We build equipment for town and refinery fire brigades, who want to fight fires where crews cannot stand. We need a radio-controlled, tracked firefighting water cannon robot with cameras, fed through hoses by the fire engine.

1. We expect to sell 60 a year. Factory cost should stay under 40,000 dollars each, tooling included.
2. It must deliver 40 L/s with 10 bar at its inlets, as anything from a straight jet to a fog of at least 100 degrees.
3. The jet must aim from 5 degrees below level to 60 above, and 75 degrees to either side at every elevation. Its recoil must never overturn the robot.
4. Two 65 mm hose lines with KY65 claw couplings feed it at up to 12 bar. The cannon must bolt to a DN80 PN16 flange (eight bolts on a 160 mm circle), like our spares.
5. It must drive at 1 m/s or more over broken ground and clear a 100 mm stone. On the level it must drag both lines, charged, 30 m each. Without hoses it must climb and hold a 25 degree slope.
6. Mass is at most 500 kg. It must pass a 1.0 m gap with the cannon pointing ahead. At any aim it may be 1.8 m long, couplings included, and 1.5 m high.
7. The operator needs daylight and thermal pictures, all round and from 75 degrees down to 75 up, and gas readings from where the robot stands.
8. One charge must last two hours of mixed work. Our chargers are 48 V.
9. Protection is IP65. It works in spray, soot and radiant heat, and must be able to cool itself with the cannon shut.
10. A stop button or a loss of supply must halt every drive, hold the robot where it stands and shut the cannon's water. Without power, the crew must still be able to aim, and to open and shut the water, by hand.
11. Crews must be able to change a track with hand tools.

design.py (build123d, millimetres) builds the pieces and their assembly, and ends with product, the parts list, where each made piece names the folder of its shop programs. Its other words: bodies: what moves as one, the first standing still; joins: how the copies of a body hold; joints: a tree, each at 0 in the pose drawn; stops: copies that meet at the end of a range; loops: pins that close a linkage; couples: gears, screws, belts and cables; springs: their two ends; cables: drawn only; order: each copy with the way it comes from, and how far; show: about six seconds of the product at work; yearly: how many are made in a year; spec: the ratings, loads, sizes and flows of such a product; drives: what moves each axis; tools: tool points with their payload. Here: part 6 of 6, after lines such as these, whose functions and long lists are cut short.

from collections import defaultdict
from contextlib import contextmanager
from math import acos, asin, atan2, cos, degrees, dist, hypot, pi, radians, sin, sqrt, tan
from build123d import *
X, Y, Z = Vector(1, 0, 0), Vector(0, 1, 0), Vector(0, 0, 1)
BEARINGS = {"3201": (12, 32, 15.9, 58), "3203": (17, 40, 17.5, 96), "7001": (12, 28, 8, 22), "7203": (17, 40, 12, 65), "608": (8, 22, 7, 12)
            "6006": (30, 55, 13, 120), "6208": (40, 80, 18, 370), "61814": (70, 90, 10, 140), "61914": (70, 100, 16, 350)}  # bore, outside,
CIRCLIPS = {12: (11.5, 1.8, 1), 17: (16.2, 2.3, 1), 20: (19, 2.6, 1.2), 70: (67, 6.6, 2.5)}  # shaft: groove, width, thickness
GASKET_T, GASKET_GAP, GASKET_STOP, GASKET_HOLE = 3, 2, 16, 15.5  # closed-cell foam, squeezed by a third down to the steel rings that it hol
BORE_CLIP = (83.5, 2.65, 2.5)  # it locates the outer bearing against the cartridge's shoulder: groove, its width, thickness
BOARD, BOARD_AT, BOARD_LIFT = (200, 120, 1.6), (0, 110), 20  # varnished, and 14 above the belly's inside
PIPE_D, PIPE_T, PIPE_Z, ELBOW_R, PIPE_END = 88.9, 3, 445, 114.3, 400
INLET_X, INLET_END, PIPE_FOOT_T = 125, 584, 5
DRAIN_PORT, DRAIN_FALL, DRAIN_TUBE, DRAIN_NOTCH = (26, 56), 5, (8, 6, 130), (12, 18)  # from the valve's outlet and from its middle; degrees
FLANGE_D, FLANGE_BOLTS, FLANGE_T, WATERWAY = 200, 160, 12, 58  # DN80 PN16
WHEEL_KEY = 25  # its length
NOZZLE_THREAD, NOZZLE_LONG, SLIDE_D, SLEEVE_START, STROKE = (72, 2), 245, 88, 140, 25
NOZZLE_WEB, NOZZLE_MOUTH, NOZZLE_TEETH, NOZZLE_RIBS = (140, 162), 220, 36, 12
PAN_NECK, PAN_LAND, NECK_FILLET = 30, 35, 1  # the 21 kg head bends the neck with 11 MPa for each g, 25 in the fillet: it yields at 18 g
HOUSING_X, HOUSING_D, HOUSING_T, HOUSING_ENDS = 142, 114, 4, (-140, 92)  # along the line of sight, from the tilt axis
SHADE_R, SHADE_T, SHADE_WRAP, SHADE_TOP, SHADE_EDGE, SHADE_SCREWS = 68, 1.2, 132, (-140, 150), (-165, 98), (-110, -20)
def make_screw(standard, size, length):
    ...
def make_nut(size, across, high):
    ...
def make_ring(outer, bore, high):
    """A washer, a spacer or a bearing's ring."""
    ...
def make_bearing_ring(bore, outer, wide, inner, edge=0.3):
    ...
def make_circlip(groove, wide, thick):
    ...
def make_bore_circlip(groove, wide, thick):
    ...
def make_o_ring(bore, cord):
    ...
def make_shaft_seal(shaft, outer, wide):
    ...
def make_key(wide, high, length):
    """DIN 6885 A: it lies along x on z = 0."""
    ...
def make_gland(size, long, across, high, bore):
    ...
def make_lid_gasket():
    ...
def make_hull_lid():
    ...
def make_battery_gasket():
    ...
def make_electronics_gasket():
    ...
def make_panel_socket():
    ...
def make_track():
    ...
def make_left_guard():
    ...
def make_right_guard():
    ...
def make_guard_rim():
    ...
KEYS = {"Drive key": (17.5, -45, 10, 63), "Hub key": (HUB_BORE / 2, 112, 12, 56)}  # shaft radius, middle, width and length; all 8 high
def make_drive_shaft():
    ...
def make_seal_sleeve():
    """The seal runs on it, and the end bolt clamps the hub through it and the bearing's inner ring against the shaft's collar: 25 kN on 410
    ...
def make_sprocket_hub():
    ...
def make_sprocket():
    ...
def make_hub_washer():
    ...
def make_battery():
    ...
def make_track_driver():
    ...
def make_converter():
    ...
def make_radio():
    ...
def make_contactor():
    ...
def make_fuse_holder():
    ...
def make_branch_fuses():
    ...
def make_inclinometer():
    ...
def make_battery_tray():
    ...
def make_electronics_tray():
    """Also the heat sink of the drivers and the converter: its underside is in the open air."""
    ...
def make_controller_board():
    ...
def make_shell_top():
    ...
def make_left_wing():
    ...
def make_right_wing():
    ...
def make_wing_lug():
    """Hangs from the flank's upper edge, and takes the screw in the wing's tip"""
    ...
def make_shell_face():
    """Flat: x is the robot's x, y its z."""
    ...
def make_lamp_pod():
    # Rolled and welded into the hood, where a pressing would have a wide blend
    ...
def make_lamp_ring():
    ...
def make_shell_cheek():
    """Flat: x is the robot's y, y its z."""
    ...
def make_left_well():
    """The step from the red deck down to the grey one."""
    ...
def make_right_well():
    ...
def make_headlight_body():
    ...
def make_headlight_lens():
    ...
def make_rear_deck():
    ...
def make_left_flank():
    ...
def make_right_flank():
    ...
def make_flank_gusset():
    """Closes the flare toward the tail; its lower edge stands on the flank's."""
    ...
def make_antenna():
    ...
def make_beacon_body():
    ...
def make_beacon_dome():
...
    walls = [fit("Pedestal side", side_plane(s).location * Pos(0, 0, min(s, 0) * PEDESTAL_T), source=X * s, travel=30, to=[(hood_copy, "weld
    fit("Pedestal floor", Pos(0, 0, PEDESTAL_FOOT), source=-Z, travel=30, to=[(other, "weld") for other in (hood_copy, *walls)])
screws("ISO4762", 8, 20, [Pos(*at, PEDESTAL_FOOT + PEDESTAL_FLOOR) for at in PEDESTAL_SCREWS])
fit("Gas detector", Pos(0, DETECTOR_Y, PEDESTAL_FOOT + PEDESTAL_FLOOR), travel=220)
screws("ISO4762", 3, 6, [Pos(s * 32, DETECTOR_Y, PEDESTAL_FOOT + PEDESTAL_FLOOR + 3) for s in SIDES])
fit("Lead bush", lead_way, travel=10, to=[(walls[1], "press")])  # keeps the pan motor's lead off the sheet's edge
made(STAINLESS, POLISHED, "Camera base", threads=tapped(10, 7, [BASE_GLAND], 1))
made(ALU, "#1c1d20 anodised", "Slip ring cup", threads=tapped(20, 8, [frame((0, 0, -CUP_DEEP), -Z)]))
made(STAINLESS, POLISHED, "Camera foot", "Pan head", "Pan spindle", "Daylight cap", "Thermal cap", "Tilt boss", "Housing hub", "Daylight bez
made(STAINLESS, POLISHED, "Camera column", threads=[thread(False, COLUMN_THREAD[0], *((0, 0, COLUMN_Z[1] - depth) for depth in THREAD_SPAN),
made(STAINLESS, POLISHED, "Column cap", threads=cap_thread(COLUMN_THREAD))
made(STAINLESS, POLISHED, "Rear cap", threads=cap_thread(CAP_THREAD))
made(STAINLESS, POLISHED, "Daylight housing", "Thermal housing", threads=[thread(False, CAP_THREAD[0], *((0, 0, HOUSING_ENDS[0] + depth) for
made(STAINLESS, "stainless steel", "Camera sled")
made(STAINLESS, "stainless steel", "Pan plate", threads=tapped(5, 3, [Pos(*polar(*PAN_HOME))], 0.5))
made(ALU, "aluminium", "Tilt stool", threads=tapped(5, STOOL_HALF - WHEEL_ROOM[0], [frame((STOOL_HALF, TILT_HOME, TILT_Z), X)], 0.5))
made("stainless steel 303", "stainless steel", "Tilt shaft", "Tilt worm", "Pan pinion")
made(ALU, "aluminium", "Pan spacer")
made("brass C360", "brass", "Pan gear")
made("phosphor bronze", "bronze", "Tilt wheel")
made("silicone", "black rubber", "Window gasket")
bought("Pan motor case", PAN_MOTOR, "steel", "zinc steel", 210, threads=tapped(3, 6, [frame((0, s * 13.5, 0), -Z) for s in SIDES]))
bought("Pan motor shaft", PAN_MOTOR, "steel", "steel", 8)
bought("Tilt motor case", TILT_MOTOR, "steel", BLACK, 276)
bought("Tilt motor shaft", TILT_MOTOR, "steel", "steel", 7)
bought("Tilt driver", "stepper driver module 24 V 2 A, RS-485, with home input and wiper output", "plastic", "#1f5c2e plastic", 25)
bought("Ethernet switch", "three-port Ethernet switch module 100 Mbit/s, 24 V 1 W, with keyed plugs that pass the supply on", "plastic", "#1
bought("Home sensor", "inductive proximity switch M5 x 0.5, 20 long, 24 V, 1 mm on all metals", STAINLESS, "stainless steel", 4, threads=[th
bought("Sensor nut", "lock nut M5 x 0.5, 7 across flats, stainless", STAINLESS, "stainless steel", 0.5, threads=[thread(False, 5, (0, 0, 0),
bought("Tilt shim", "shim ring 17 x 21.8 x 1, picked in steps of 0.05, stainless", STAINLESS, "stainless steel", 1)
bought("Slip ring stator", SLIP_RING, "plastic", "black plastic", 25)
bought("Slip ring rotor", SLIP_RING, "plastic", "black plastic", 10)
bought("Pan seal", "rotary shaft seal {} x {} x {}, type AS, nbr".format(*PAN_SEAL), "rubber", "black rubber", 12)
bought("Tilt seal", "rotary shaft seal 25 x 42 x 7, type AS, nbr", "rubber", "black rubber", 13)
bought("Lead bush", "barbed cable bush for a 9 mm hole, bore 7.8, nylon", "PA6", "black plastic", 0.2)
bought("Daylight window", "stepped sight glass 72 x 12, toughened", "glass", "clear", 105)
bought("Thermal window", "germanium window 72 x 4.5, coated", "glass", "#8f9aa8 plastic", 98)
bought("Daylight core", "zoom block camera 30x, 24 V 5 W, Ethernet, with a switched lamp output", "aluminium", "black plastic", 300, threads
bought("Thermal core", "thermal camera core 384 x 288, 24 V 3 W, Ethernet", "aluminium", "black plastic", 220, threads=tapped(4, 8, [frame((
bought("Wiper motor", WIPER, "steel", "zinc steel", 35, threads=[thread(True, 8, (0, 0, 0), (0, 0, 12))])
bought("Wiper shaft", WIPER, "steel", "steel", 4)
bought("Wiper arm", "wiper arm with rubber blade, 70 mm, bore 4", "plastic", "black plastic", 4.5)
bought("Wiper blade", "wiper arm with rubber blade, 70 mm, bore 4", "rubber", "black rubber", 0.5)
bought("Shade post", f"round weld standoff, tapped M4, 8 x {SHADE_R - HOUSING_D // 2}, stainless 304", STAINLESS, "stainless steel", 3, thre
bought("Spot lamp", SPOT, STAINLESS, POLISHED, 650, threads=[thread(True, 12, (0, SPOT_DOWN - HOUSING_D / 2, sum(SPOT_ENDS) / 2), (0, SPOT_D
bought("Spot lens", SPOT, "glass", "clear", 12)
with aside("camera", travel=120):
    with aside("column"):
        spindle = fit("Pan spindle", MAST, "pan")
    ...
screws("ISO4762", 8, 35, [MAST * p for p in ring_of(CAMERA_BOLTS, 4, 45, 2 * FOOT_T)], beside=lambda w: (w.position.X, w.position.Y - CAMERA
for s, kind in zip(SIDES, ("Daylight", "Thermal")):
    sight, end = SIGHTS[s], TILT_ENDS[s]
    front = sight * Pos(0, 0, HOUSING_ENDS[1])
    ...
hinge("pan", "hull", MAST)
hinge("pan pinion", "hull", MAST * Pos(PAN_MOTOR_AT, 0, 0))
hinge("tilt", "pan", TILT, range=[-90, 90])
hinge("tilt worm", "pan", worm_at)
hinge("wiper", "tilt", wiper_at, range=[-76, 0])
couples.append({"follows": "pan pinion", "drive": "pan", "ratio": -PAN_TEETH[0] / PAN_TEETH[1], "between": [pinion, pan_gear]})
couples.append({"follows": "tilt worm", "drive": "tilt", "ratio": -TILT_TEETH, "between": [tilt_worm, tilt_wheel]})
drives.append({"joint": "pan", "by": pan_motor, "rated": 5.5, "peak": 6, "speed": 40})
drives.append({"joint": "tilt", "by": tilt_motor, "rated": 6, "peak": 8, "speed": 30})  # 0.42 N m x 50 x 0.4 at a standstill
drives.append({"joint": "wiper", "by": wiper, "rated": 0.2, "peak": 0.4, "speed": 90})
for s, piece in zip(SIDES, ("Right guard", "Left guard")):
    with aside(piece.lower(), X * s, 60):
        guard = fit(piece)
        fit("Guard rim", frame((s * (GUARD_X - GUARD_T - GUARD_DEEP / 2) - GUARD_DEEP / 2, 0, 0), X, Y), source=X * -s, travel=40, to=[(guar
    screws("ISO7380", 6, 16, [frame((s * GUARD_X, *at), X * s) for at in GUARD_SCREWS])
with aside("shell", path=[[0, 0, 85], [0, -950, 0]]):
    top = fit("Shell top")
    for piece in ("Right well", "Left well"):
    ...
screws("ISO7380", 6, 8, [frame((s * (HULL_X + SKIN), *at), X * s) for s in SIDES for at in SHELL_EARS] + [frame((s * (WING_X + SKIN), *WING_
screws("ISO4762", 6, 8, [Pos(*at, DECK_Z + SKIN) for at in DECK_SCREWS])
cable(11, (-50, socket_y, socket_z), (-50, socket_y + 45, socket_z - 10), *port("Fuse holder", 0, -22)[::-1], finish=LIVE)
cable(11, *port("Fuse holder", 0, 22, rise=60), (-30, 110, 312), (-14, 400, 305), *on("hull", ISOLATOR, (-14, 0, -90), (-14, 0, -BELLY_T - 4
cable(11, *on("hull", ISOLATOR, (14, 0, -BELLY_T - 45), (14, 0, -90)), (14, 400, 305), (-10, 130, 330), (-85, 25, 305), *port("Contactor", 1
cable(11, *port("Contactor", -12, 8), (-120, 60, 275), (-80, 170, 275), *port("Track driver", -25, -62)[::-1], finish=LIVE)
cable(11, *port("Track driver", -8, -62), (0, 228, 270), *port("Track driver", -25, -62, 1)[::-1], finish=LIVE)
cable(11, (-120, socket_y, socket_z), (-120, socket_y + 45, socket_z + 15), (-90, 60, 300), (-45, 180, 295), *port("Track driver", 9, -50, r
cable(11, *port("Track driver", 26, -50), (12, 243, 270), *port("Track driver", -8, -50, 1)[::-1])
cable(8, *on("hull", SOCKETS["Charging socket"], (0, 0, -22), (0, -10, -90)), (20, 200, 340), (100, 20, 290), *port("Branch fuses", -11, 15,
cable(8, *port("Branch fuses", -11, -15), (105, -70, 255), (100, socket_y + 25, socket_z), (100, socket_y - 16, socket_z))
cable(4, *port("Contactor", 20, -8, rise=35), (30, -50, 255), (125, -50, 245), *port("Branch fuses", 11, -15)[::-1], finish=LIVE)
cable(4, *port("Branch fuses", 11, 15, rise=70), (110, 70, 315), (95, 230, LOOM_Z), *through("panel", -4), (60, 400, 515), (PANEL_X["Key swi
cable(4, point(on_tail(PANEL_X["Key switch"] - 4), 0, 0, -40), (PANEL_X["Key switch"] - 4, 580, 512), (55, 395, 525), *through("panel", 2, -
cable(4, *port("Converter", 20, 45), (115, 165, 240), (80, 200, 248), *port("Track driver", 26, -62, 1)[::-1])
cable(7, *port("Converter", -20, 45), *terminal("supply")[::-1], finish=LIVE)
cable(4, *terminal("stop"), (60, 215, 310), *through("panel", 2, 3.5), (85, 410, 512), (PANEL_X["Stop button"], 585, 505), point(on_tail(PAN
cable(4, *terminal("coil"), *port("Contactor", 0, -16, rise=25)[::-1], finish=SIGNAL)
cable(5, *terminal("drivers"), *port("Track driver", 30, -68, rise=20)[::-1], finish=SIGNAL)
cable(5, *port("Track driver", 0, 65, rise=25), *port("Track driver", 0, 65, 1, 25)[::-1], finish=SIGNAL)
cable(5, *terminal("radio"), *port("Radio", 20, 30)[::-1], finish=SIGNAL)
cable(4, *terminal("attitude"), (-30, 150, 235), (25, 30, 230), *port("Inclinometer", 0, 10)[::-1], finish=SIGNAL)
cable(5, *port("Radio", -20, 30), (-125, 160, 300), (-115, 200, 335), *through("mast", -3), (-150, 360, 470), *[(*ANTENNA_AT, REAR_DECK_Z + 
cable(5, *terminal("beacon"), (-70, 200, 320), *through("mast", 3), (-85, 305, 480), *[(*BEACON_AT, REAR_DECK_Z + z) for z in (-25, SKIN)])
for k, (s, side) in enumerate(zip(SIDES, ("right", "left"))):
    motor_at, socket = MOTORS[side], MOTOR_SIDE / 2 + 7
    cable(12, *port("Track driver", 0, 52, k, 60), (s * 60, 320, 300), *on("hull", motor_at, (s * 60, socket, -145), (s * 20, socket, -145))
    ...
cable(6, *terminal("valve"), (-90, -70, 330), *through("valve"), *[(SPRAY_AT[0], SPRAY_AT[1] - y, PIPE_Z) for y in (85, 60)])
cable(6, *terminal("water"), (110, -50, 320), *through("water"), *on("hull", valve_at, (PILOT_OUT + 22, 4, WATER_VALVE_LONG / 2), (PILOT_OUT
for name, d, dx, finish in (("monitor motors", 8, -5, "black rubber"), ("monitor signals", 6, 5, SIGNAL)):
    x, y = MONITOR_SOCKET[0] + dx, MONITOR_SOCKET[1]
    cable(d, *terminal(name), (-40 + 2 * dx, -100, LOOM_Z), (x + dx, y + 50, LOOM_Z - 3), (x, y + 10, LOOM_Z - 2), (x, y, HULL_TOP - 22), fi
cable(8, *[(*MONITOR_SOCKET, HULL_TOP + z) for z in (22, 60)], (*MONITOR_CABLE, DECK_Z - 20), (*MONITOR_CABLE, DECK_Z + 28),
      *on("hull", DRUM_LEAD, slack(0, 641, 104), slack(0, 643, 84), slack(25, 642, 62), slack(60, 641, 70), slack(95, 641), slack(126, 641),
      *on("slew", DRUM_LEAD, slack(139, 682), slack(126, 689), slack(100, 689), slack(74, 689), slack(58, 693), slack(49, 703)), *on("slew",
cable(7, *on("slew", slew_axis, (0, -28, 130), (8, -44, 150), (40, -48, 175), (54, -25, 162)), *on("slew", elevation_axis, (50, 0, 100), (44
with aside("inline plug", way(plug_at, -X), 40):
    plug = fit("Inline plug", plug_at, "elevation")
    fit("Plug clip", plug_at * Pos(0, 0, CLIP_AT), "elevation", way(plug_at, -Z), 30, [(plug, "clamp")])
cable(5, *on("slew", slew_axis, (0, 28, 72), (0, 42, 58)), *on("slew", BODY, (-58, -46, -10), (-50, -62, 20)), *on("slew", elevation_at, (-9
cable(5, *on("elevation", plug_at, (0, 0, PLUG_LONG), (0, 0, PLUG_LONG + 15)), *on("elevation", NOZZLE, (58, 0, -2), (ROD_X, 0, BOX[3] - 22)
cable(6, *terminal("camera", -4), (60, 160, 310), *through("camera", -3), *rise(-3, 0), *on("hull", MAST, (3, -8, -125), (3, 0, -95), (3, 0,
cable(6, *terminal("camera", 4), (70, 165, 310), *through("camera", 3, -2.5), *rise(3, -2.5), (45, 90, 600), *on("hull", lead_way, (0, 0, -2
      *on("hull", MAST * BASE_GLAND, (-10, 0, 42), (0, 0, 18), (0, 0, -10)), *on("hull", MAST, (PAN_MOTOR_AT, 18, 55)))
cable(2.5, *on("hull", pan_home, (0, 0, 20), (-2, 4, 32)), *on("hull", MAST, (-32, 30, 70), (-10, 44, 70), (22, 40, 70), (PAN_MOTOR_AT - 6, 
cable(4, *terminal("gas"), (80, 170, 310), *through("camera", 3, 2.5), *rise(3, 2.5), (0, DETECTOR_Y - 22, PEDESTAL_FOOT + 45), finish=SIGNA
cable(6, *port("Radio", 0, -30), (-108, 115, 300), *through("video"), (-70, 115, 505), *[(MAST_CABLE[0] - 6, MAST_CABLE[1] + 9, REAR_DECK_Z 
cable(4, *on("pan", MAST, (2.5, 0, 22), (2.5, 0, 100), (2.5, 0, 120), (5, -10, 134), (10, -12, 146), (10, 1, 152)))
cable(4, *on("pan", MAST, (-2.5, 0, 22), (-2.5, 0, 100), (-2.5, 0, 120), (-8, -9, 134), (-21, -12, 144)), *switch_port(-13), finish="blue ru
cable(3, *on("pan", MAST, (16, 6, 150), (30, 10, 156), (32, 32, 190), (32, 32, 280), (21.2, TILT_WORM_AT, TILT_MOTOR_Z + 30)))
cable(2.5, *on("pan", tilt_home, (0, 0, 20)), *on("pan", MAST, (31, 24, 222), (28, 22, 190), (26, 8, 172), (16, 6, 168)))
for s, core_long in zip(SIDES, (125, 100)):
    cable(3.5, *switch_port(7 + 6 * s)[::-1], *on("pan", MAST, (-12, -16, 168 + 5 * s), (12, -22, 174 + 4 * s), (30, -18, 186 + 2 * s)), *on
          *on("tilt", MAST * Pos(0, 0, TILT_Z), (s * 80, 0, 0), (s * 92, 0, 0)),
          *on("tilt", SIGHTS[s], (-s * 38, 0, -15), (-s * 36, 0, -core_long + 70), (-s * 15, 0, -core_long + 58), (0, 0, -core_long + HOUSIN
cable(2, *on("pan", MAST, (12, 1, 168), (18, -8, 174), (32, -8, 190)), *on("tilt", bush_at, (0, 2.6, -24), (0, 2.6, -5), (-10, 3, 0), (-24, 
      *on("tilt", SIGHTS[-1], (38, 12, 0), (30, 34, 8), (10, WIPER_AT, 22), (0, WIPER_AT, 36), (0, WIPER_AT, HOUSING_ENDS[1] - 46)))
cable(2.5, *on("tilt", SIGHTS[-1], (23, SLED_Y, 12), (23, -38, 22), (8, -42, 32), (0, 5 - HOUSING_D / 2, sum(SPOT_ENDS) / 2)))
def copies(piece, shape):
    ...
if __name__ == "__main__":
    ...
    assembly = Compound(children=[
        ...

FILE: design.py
        *copies("Drive shaft", make_drive_shaft()),  # Drive shaft
        *copies("Bearing 6208 inner", make_bearing_ring(*BEARINGS["6208"][:3], inner=True)),  # Bearing 6208 inner
        *copies("Bearing 6208 outer", make_bearing_ring(*BEARINGS["6208"][:3], inner=False)),  # Bearing 6208 outer
        *copies("Bore circlip", make_bore_circlip(BORE_CLIP[0], 7, BORE_CLIP[2])),  # Bore circlip
        *copies("Drive seal", make_shaft_seal(50, 62, 7)),  # Drive seal
        *copies("Seal sleeve", make_seal_sleeve()),  # Seal sleeve
        *copies("Drive key", make_key(KEYS["Drive key"][2], 8, KEYS["Drive key"][3])),  # Drive key
        *copies("Hub key", make_key(KEYS["Hub key"][2], 8, KEYS["Hub key"][3])),  # Hub key
        *copies("Screw M10x35", make_screw("ISO4762", 10, 35)),  # Screw M10x35
        *copies("Sprocket hub", make_sprocket_hub()),  # Sprocket hub
        *copies("Sprocket", make_sprocket()),  # Sprocket
        *copies("Hub washer", make_hub_washer()),  # Hub washer
        *copies("Bolt M12x25", make_screw("ISO4017", 12, 25)),  # Bolt M12x25
        *copies("Track", make_track()),  # Track
        *copies("Electronics tray", make_electronics_tray()),  # Electronics tray
        *copies("Electronics gasket", make_electronics_gasket()),  # Electronics gasket
        *copies("Gasket stop", make_ring(GASKET_STOP, 8.4, GASKET_GAP)),  # Gasket stop
        *copies("Track driver", make_track_driver()),  # Track driver
        *copies("Screw M5x10", make_screw("ISO4762", 5, 10)),  # Screw M5x10
        *copies("Converter", make_converter()),  # Converter
        *copies("Radio", make_radio()),  # Radio
        *copies("Contactor", make_contactor()),  # Contactor
        *copies("Fuse holder", make_fuse_holder()),  # Fuse holder
        *copies("Branch fuses", make_branch_fuses()),  # Branch fuses
        *copies("Inclinometer", make_inclinometer()),  # Inclinometer
        *copies("Board spacer", make_ring(6, 3.2, BOARD_LIFT)),  # Board spacer
        *copies("Controller board", make_controller_board()),  # Controller board
        *copies("Screw M3x30", make_screw("ISO4762", 3, 30)),  # Screw M3x30
        *copies("Battery tray", make_battery_tray()),  # Battery tray
        *copies("Battery gasket", make_battery_gasket()),  # Battery gasket
        *copies("Battery", make_battery()),  # Battery
        *copies("Screw M6x12", make_screw("ISO4762", 6, 12)),  # Screw M6x12
        *copies("Button screw M8x30", make_screw("ISO7380", 8, 30)),  # Button screw M8x30
        *copies("Lid gasket", make_lid_gasket()),  # Lid gasket
        *copies("Hull lid", make_hull_lid()),  # Hull lid
        *copies("Cable gland", make_gland(20, 8, 24, 26, 13)),  # Cable gland
        *copies("Monitor socket", make_panel_socket()),  # Monitor socket
        *copies("Main pipe", make_main_pipe()),  # Main pipe
        *copies("Water valve", make_water_valve()),  # Water valve
        *copies("Override spindle", make_override_spindle()),  # Override spindle
        *copies("Drip valve", make_drip_valve()),  # Drip valve
        *copies("Drain tube", make_ring(*DRAIN_TUBE)),  # Drain tube
        *copies("Pipe elbow", make_pipe_elbow()),  # Pipe elbow
        *copies("Riser flange", make_riser_flange()),  # Riser flange
        *copies("Spray stub", make_spray_stub()),  # Spray stub
        *copies("Pipe foot", make_pipe_foot()),  # Pipe foot
        *copies("Inlet breeching", make_inlet_breeching()),  # Inlet breeching
        *copies("Spray valve", make_spray_valve()),  # Spray valve
        *copies("O-ring 76x2.5", make_o_ring(76, 2.5)),  # O-ring 76x2.5
        *copies("Monitor stand", make_monitor_stand()),  # Monitor stand
        *copies("Stand web", make_stand_web()),  # Stand web
        *copies("Camera stand", make_camera_stand()),  # Camera stand
        *copies("Screw M8x30", make_screw("ISO4762", 8, 30)),  # Screw M8x30
        *copies("Rear deck", make_rear_deck()),  # Rear deck
        *copies("Right flank", make_right_flank()),  # Right flank
        *copies("Flank gusset", make_flank_gusset()),  # Flank gusset
        *copies("Wing lug", make_wing_lug()),  # Wing lug
        *copies("Left flank", make_left_flank()),  # Left flank
        *copies("Stop button", make_stop_button()),  # Stop button
        *copies("Switch nut", make_nut(22, 25, 4)),  # Switch nut
        *copies("Key switch", make_key_switch()),  # Key switch
        *copies("Beacon body", make_beacon_body()),  # Beacon body
        *copies("Beacon dome", make_beacon_dome()),  # Beacon dome
        *copies("Beacon guard", make_beacon_guard()),  # Beacon guard
        *copies("Screw M6x10", make_screw("ISO4762", 6, 10)),  # Screw M6x10
        *copies("Antenna", make_antenna()),  # Antenna
        *copies("Button screw M6x8", make_screw("ISO7380", 6, 8)),  # Button screw M6x8
        *copies("Hose coupling", make_hose_coupling()),  # Hose coupling
        *copies("Spray riser", make_spray_riser()),  # Spray riser
        *copies("Spray tip", make_spray_tip()),  # Spray tip
        *copies("Base flange", make_base_flange()),  # Base flange
        *copies("Slew spigot", make_slew_spigot()),  # Slew spigot
        *copies("Washer M16", make_ring(30, 17, 3)),  # Washer M16
        *copies("Bolt M16x40", make_screw("ISO4017", 16, 40)),  # Bolt M16x40
        *copies("Swivel collar", make_swivel_collar()),  # Swivel collar
        *copies("Bearing 61914 inner", make_bearing_ring(*BEARINGS["61914"][:3], inner=True)),  # Bearing 61914 inner
        *copies("Bearing 61914 outer", make_bearing_ring(*BEARINGS["61914"][:3], inner=False)),  # Bearing 61914 outer
        *copies("Slew spacer", make_slew_spacer()),  # Slew spacer
        *copies("Wheel key", make_key(5, 5, WHEEL_KEY)),  # Wheel key
        *copies("Monitor wheel", make_monitor_wheel()),  # Monitor wheel
        *copies("Bearing 61814 inner", make_bearing_ring(*BEARINGS["61814"][:3], inner=True)),  # Bearing 61814 inner
        *copies("Bearing 61814 outer", make_bearing_ring(*BEARINGS["61814"][:3], inner=False)),  # Bearing 61814 outer
        *copies("Circlip 70", make_circlip(*CIRCLIPS[70])),  # Circlip 70
        *copies("O-ring 66x2.5", make_o_ring(66, 2.5)),  # O-ring 66x2.5
        *copies("Monitor body", make_monitor_body()),  # Monitor body
        *copies("Bearing 7001 inner", make_bearing_ring(*BEARINGS["7001"][:3], inner=True)),  # Bearing 7001 inner
        *copies("Bearing 7001 outer", make_bearing_ring(*BEARINGS["7001"][:3], inner=False)),  # Bearing 7001 outer
        *copies("Screw M6x16", make_screw("ISO4762", 6, 16)),  # Screw M6x16
        *copies("Monitor worm", make_monitor_worm()),  # Monitor worm
        *copies("Bearing 7203 inner", make_bearing_ring(*BEARINGS["7203"][:3], inner=True)),  # Bearing 7203 inner
        *copies("Bearing 7203 outer", make_bearing_ring(*BEARINGS["7203"][:3], inner=False)),  # Bearing 7203 outer
        *copies("Worm shim", make_ring(39.8, 33, WORM_SHIM)),  # Worm shim
        *copies("Gearmotor case", make_gearmotor_case()),  # Gearmotor case

        *copies("Gearmotor shaft", make_gearmotor_shaft()),  # Gearmotor shaft
        *copies("Screw M5x16", make_screw("ISO4762", 5, 16)),  # Screw M5x16
        *copies("Hand knob", make_hand_knob()),  # Hand knob
        *copies("Set screw M5x6", make_screw("ISO4026", 5, 6)),  # Set screw M5x6
        *copies("Monitor barrel", make_monitor_barrel()),  # Monitor barrel
        *copies("Elevation spigot", make_elevation_spigot()),  # Elevation spigot
        *copies("O-ring 64x2.5", make_o_ring(64, 2.5)),  # O-ring 64x2.5
        *copies("Elevation spacer", make_elevation_spacer()),  # Elevation spacer
        *copies("Pressure gauge", make_pressure_gauge()),  # Pressure gauge
        *copies("Grease nipple", make_grease_nipple()),  # Grease nipple
        *copies("Drum half", make_drum_half()),  # Drum half
        *copies("Cord grip", make_cord_grip()),  # Cord grip
        *copies("Tapping screw", make_tapping_screw()),  # Tapping screw
        *copies("Nozzle body", make_nozzle_body()),  # Nozzle body
        *copies("Nozzle gasket", make_nozzle_gasket()),  # Nozzle gasket
        *copies("O-ring 84x2.5", make_o_ring(84, 2.5)),  # O-ring 84x2.5
        *copies("Actuator box", make_actuator_box()),  # Actuator box
        *copies("Small gland", make_gland(10, 6, 13, 15, 6)),  # Small gland
        *copies("Box cap", make_box_cap()),  # Box cap
        *copies("Actuator case", make_actuator_case()),  # Actuator case
        *copies("Actuator rod", make_actuator_rod()),  # Actuator rod
        *copies("Button screw M4x12", make_screw("ISO7380", 4, 12)),  # Button screw M4x12
        *copies("Actuator cover", make_actuator_cover()),  # Actuator cover
        *copies("Button screw M4x10", make_screw("ISO7380", 4, 10)),  # Button screw M4x10
        *copies("Nozzle sleeve", make_nozzle_sleeve()),  # Nozzle sleeve
        *copies("Sleeve lug", make_sleeve_lug()),  # Sleeve lug
        *copies("Lock nut M6", make_nut(6, 10, 7)),  # Lock nut M6
        *copies("Baffle stem", make_baffle_stem()),  # Baffle stem
        *copies("Nozzle baffle", make_nozzle_baffle()),  # Nozzle baffle
        *copies("Screw M8x20", make_screw("ISO4762", 8, 20)),  # Screw M8x20
        *copies("Pedestal hood", make_pedestal_hood()),  # Pedestal hood
        *copies("Pedestal ring", make_pedestal_ring()),  # Pedestal ring
        *copies("Pedestal side", make_pedestal_side()),  # Pedestal side
        *copies("Pedestal floor", make_pedestal_floor()),  # Pedestal floor
        *copies("Gas detector", make_gas_detector()),  # Gas detector
        *copies("Screw M3x6", make_screw("ISO4762", 3, 6)),  # Screw M3x6
        *copies("Pan spindle", make_pan_spindle()),  # Pan spindle
        *copies("Camera column", make_camera_column()),  # Camera column
        *copies("Tilt boss", make_tilt_boss()),  # Tilt boss
        *copies("Tilt stool", make_tilt_stool()),  # Tilt stool
        *copies("Tilt motor case", make_tilt_motor_case()),  # Tilt motor case
        *copies("Tilt motor shaft", make_tilt_motor_shaft()),  # Tilt motor shaft
        *copies("Tilt worm", make_tilt_worm()),  # Tilt worm
        *copies("Bearing 608 inner", make_bearing_ring(*BEARINGS["608"][:3], inner=True)),  # Bearing 608 inner
        *copies("Bearing 608 outer", make_bearing_ring(*BEARINGS["608"][:3], inner=False)),  # Bearing 608 outer
        *copies("Tilt shim", make_ring(21.8, 17, 1)),  # Tilt shim
        *copies("Screw M3x45", make_screw("ISO4762", 3, 45)),  # Screw M3x45
        *copies("Home sensor", make_home_sensor()),  # Home sensor
        *copies("Sensor nut", make_nut(5, 7, 2)),  # Sensor nut
        *copies("Set screw M3x4", make_screw("ISO4026", 3, 4)),  # Set screw M3x4
        *copies("Tilt driver", make_tilt_driver()),  # Tilt driver
        *copies("Ethernet switch", make_ethernet_switch()),  # Ethernet switch
        *copies("Tilt wheel", make_tilt_wheel()),  # Tilt wheel
        *copies("Tilt shaft", make_tilt_shaft()),  # Tilt shaft
        *copies("Lead bush", make_lead_bush()),  # Lead bush
        *copies("Bearing 6004 inner", make_bearing_ring(*BEARINGS["6004"][:3], inner=True)),  # Bearing 6004 inner
        *copies("Bearing 6004 outer", make_bearing_ring(*BEARINGS["6004"][:3], inner=False)),  # Bearing 6004 outer
        *copies("Tilt seal", make_shaft_seal(25, 42, 7)),  # Tilt seal
        *copies("Column cap", make_column_cap()),  # Column cap
        *copies("O-ring 119x2", make_o_ring(119, 2)),  # O-ring 119x2
        *copies("Pan head", make_pan_head()),  # Pan head
        *copies("O-ring 134x2", make_o_ring(134, 2)),  # O-ring 134x2
        *copies("Pan seal", make_shaft_seal(*PAN_SEAL)),  # Pan seal
        *copies("Bearing 6006 inner", make_bearing_ring(*BEARINGS["6006"][:3], inner=True, edge=NECK_FILLET)),  # Bearing 6006 inner
        *copies("Bearing 6006 outer", make_bearing_ring(*BEARINGS["6006"][:3], inner=False)),  # Bearing 6006 outer
        *copies("Pan spacer", make_pan_spacer()),  # Pan spacer
        *copies("Pan plate", make_pan_plate()),  # Pan plate
        *copies("Pan motor case", make_pan_motor_case()),  # Pan motor case
        *copies("Pan motor shaft", make_pan_motor_shaft()),  # Pan motor shaft
        *copies("Button screw M3x8", make_screw("ISO7380", 3, 8)),  # Button screw M3x8
        *copies("Pan pinion", make_pan_pinion()),  # Pan pinion
        *copies("Set screw M4x5", make_screw("ISO4026", 4, 5)),  # Set screw M4x5
        *copies("Pan gear", make_pan_gear()),  # Pan gear
        *copies("Button screw M3x6", make_screw("ISO7380", 3, 6)),  # Button screw M3x6
        *copies("Set screw M4x8", make_screw("ISO4026", 4, 8)),  # Set screw M4x8
        *copies("Circlip 20", make_circlip(*CIRCLIPS[20])),  # Circlip 20
        *copies("Camera base", make_camera_base()),  # Camera base
        *copies("Screw M4x16", make_screw("ISO4762", 4, 16)),  # Screw M4x16
        *copies("Camera foot", make_camera_foot()),  # Camera foot
        *copies("Slip ring stator", make_slip_ring_stator()),  # Slip ring stator
        *copies("Slip ring rotor", make_slip_ring_rotor()),  # Slip ring rotor
        *copies("Screw M3x8", make_screw("ISO4762", 3, 8)),  # Screw M3x8
        *copies("Slip ring cup", make_slip_ring_cup()),  # Slip ring cup
        *copies("O-ring 54x2", make_o_ring(54, 2)),  # O-ring 54x2
        *copies("Screw M8x35", make_screw("ISO4762", 8, 35)),  # Screw M8x35
        *copies("Daylight housing", make_daylight_housing()),  # Daylight housing
        *copies("Housing hub", make_housing_hub()),  # Housing hub
        *copies("Shade post", make_ring(8, 4, SHADE_R - HOUSING_D / 2)),  # Shade post
        *copies("Daylight cap", make_daylight_cap()),  # Daylight cap
        *copies("O-ring 105x2", make_o_ring(105, 2)),  # O-ring 105x2
        *copies("Camera sled", make_camera_sled()),  # Camera sled
        *copies("Daylight core", make_daylight_core()),  # Daylight core
        *copies("Button screw M4x8", make_screw("ISO7380", 4, 8)),  # Button screw M4x8
        *copies("Window gasket", make_window_gasket()),  # Window gasket
        *copies("Daylight window", make_daylight_window()),  # Daylight window
        *copies("Daylight bezel", make_daylight_bezel()),  # Daylight bezel
        *copies("Wiper motor", make_wiper_motor()),  # Wiper motor
        *copies("Wiper shaft", make_wiper_shaft()),  # Wiper shaft
        *copies("Wiper arm", make_wiper_arm()),  # Wiper arm
        *copies("Wiper blade", make_wiper_blade()),  # Wiper blade
        *copies("Rear cap", make_rear_cap()),  # Rear cap
        *copies("Sunshade", make_sunshade()),  # Sunshade
        *copies("Screw M4x8", make_screw("ISO4762", 4, 8)),  # Screw M4x8
        *copies("Spot lamp", make_spot_lamp()),  # Spot lamp
        *copies("Spot lens", make_spot_lens()),  # Spot lens
        *copies("Set screw M6x10", make_screw("ISO4026", 6, 10)),  # Set screw M6x10
        *copies("Thermal housing", make_thermal_housing()),  # Thermal housing
        *copies("Thermal cap", make_thermal_cap()),  # Thermal cap
        *copies("Thermal core", make_thermal_core()),  # Thermal core
        *copies("Thermal window", make_thermal_window()),  # Thermal window
        *copies("Window grid", make_window_grid()),  # Window grid
        *copies("Thermal bezel", make_thermal_bezel()),  # Thermal bezel
        *copies("Right guard", make_right_guard()),  # Right guard
        *copies("Guard rim", make_guard_rim()),  # Guard rim
        *copies("Button screw M6x16", make_screw("ISO7380", 6, 16)),  # Button screw M6x16
        *copies("Left guard", make_left_guard()),  # Left guard
        *copies("Shell top", make_shell_top()),  # Shell top
        *copies("Right well", make_right_well()),  # Right well
        *copies("Left well", make_left_well()),  # Left well
        *copies("Lamp pod", make_lamp_pod()),  # Lamp pod
        *copies("Shell face", make_shell_face()),  # Shell face
        *copies("Lamp ring", make_lamp_ring()),  # Lamp ring
        *copies("Shell cheek", make_shell_cheek()),  # Shell cheek
        *copies("Right wing", make_right_wing()),  # Right wing
        *copies("Left wing", make_left_wing()),  # Left wing
        *copies("Headlight body", make_headlight_body()),  # Headlight body
        *copies("Headlight lens", make_headlight_lens()),  # Headlight lens
        *copies("Screw M4x10", make_screw("ISO4762", 4, 10)),  # Screw M4x10
        *copies("Screw M6x8", make_screw("ISO4762", 6, 8)),  # Screw M6x8
        *copies("Inline plug", make_inline_plug()),  # Inline plug
        *copies("Plug clip", make_plug_clip()),  # Plug clip
    ])

product = {
    "name": "Tracked firefighting and reconnaissance robot",
    "yearly": 60,
    "pieces": {name: pieces[name] for name in places},
    "bodies": dict(bodies),
    "joins": joins,
    "joints": joints,
    "stops": stops,
    "loops": loops,
    "couples": couples,
    "springs": springs,
    "drives": drives,
    "cables": cables,
    "order": order[0],
    "tools": [{"on": "Nozzle sleeve-1", "at": point(NOZZLE, 0, 0, NOZZLE_LONG), "payload_kg": 2}],
    "show": [
        {"move": {"right track": 360, "left track": 360, "pan": 40, "tilt": -25}, "seconds": 1.5},
        {"move": {"slew": -50, "elevation": -70, "pan": -60, "tilt": 10}, "seconds": 1.5},
        {"move": {"pattern": STROKE, "wiper": -76}, "light": True, "seconds": 1},
        {"move": {"slew": 50, "elevation": 30, "pan": 45, "wiper": 0}, "seconds": 2},
    ],
    "spec": {
        "grams": 488000,
        "volts": 48, "watts": 4400, "ip": 65, "run_hours": 2,
        "mates": [["Base flange-1", f"PCD {FLANGE_BOLTS}"]],
        "flows": [{"of": "water", "bar": 10, "in": [INLET_X, INLET_END + 135, PIPE_Z], "out": point(NOZZLE, 28, 0, NOZZLE_MOUTH - 12), "bore": 20}],
        "loads": [
            {"in": "Main pipe-1", "bar": 10}, {"in": "Monitor body-1", "bar": 10}, {"in": "Monitor barrel-1", "bar": 10},
            {"on": "Nozzle body-1", "newtons": 1700, "way": way(NOZZLE, -Z)},
        ],
    },
}
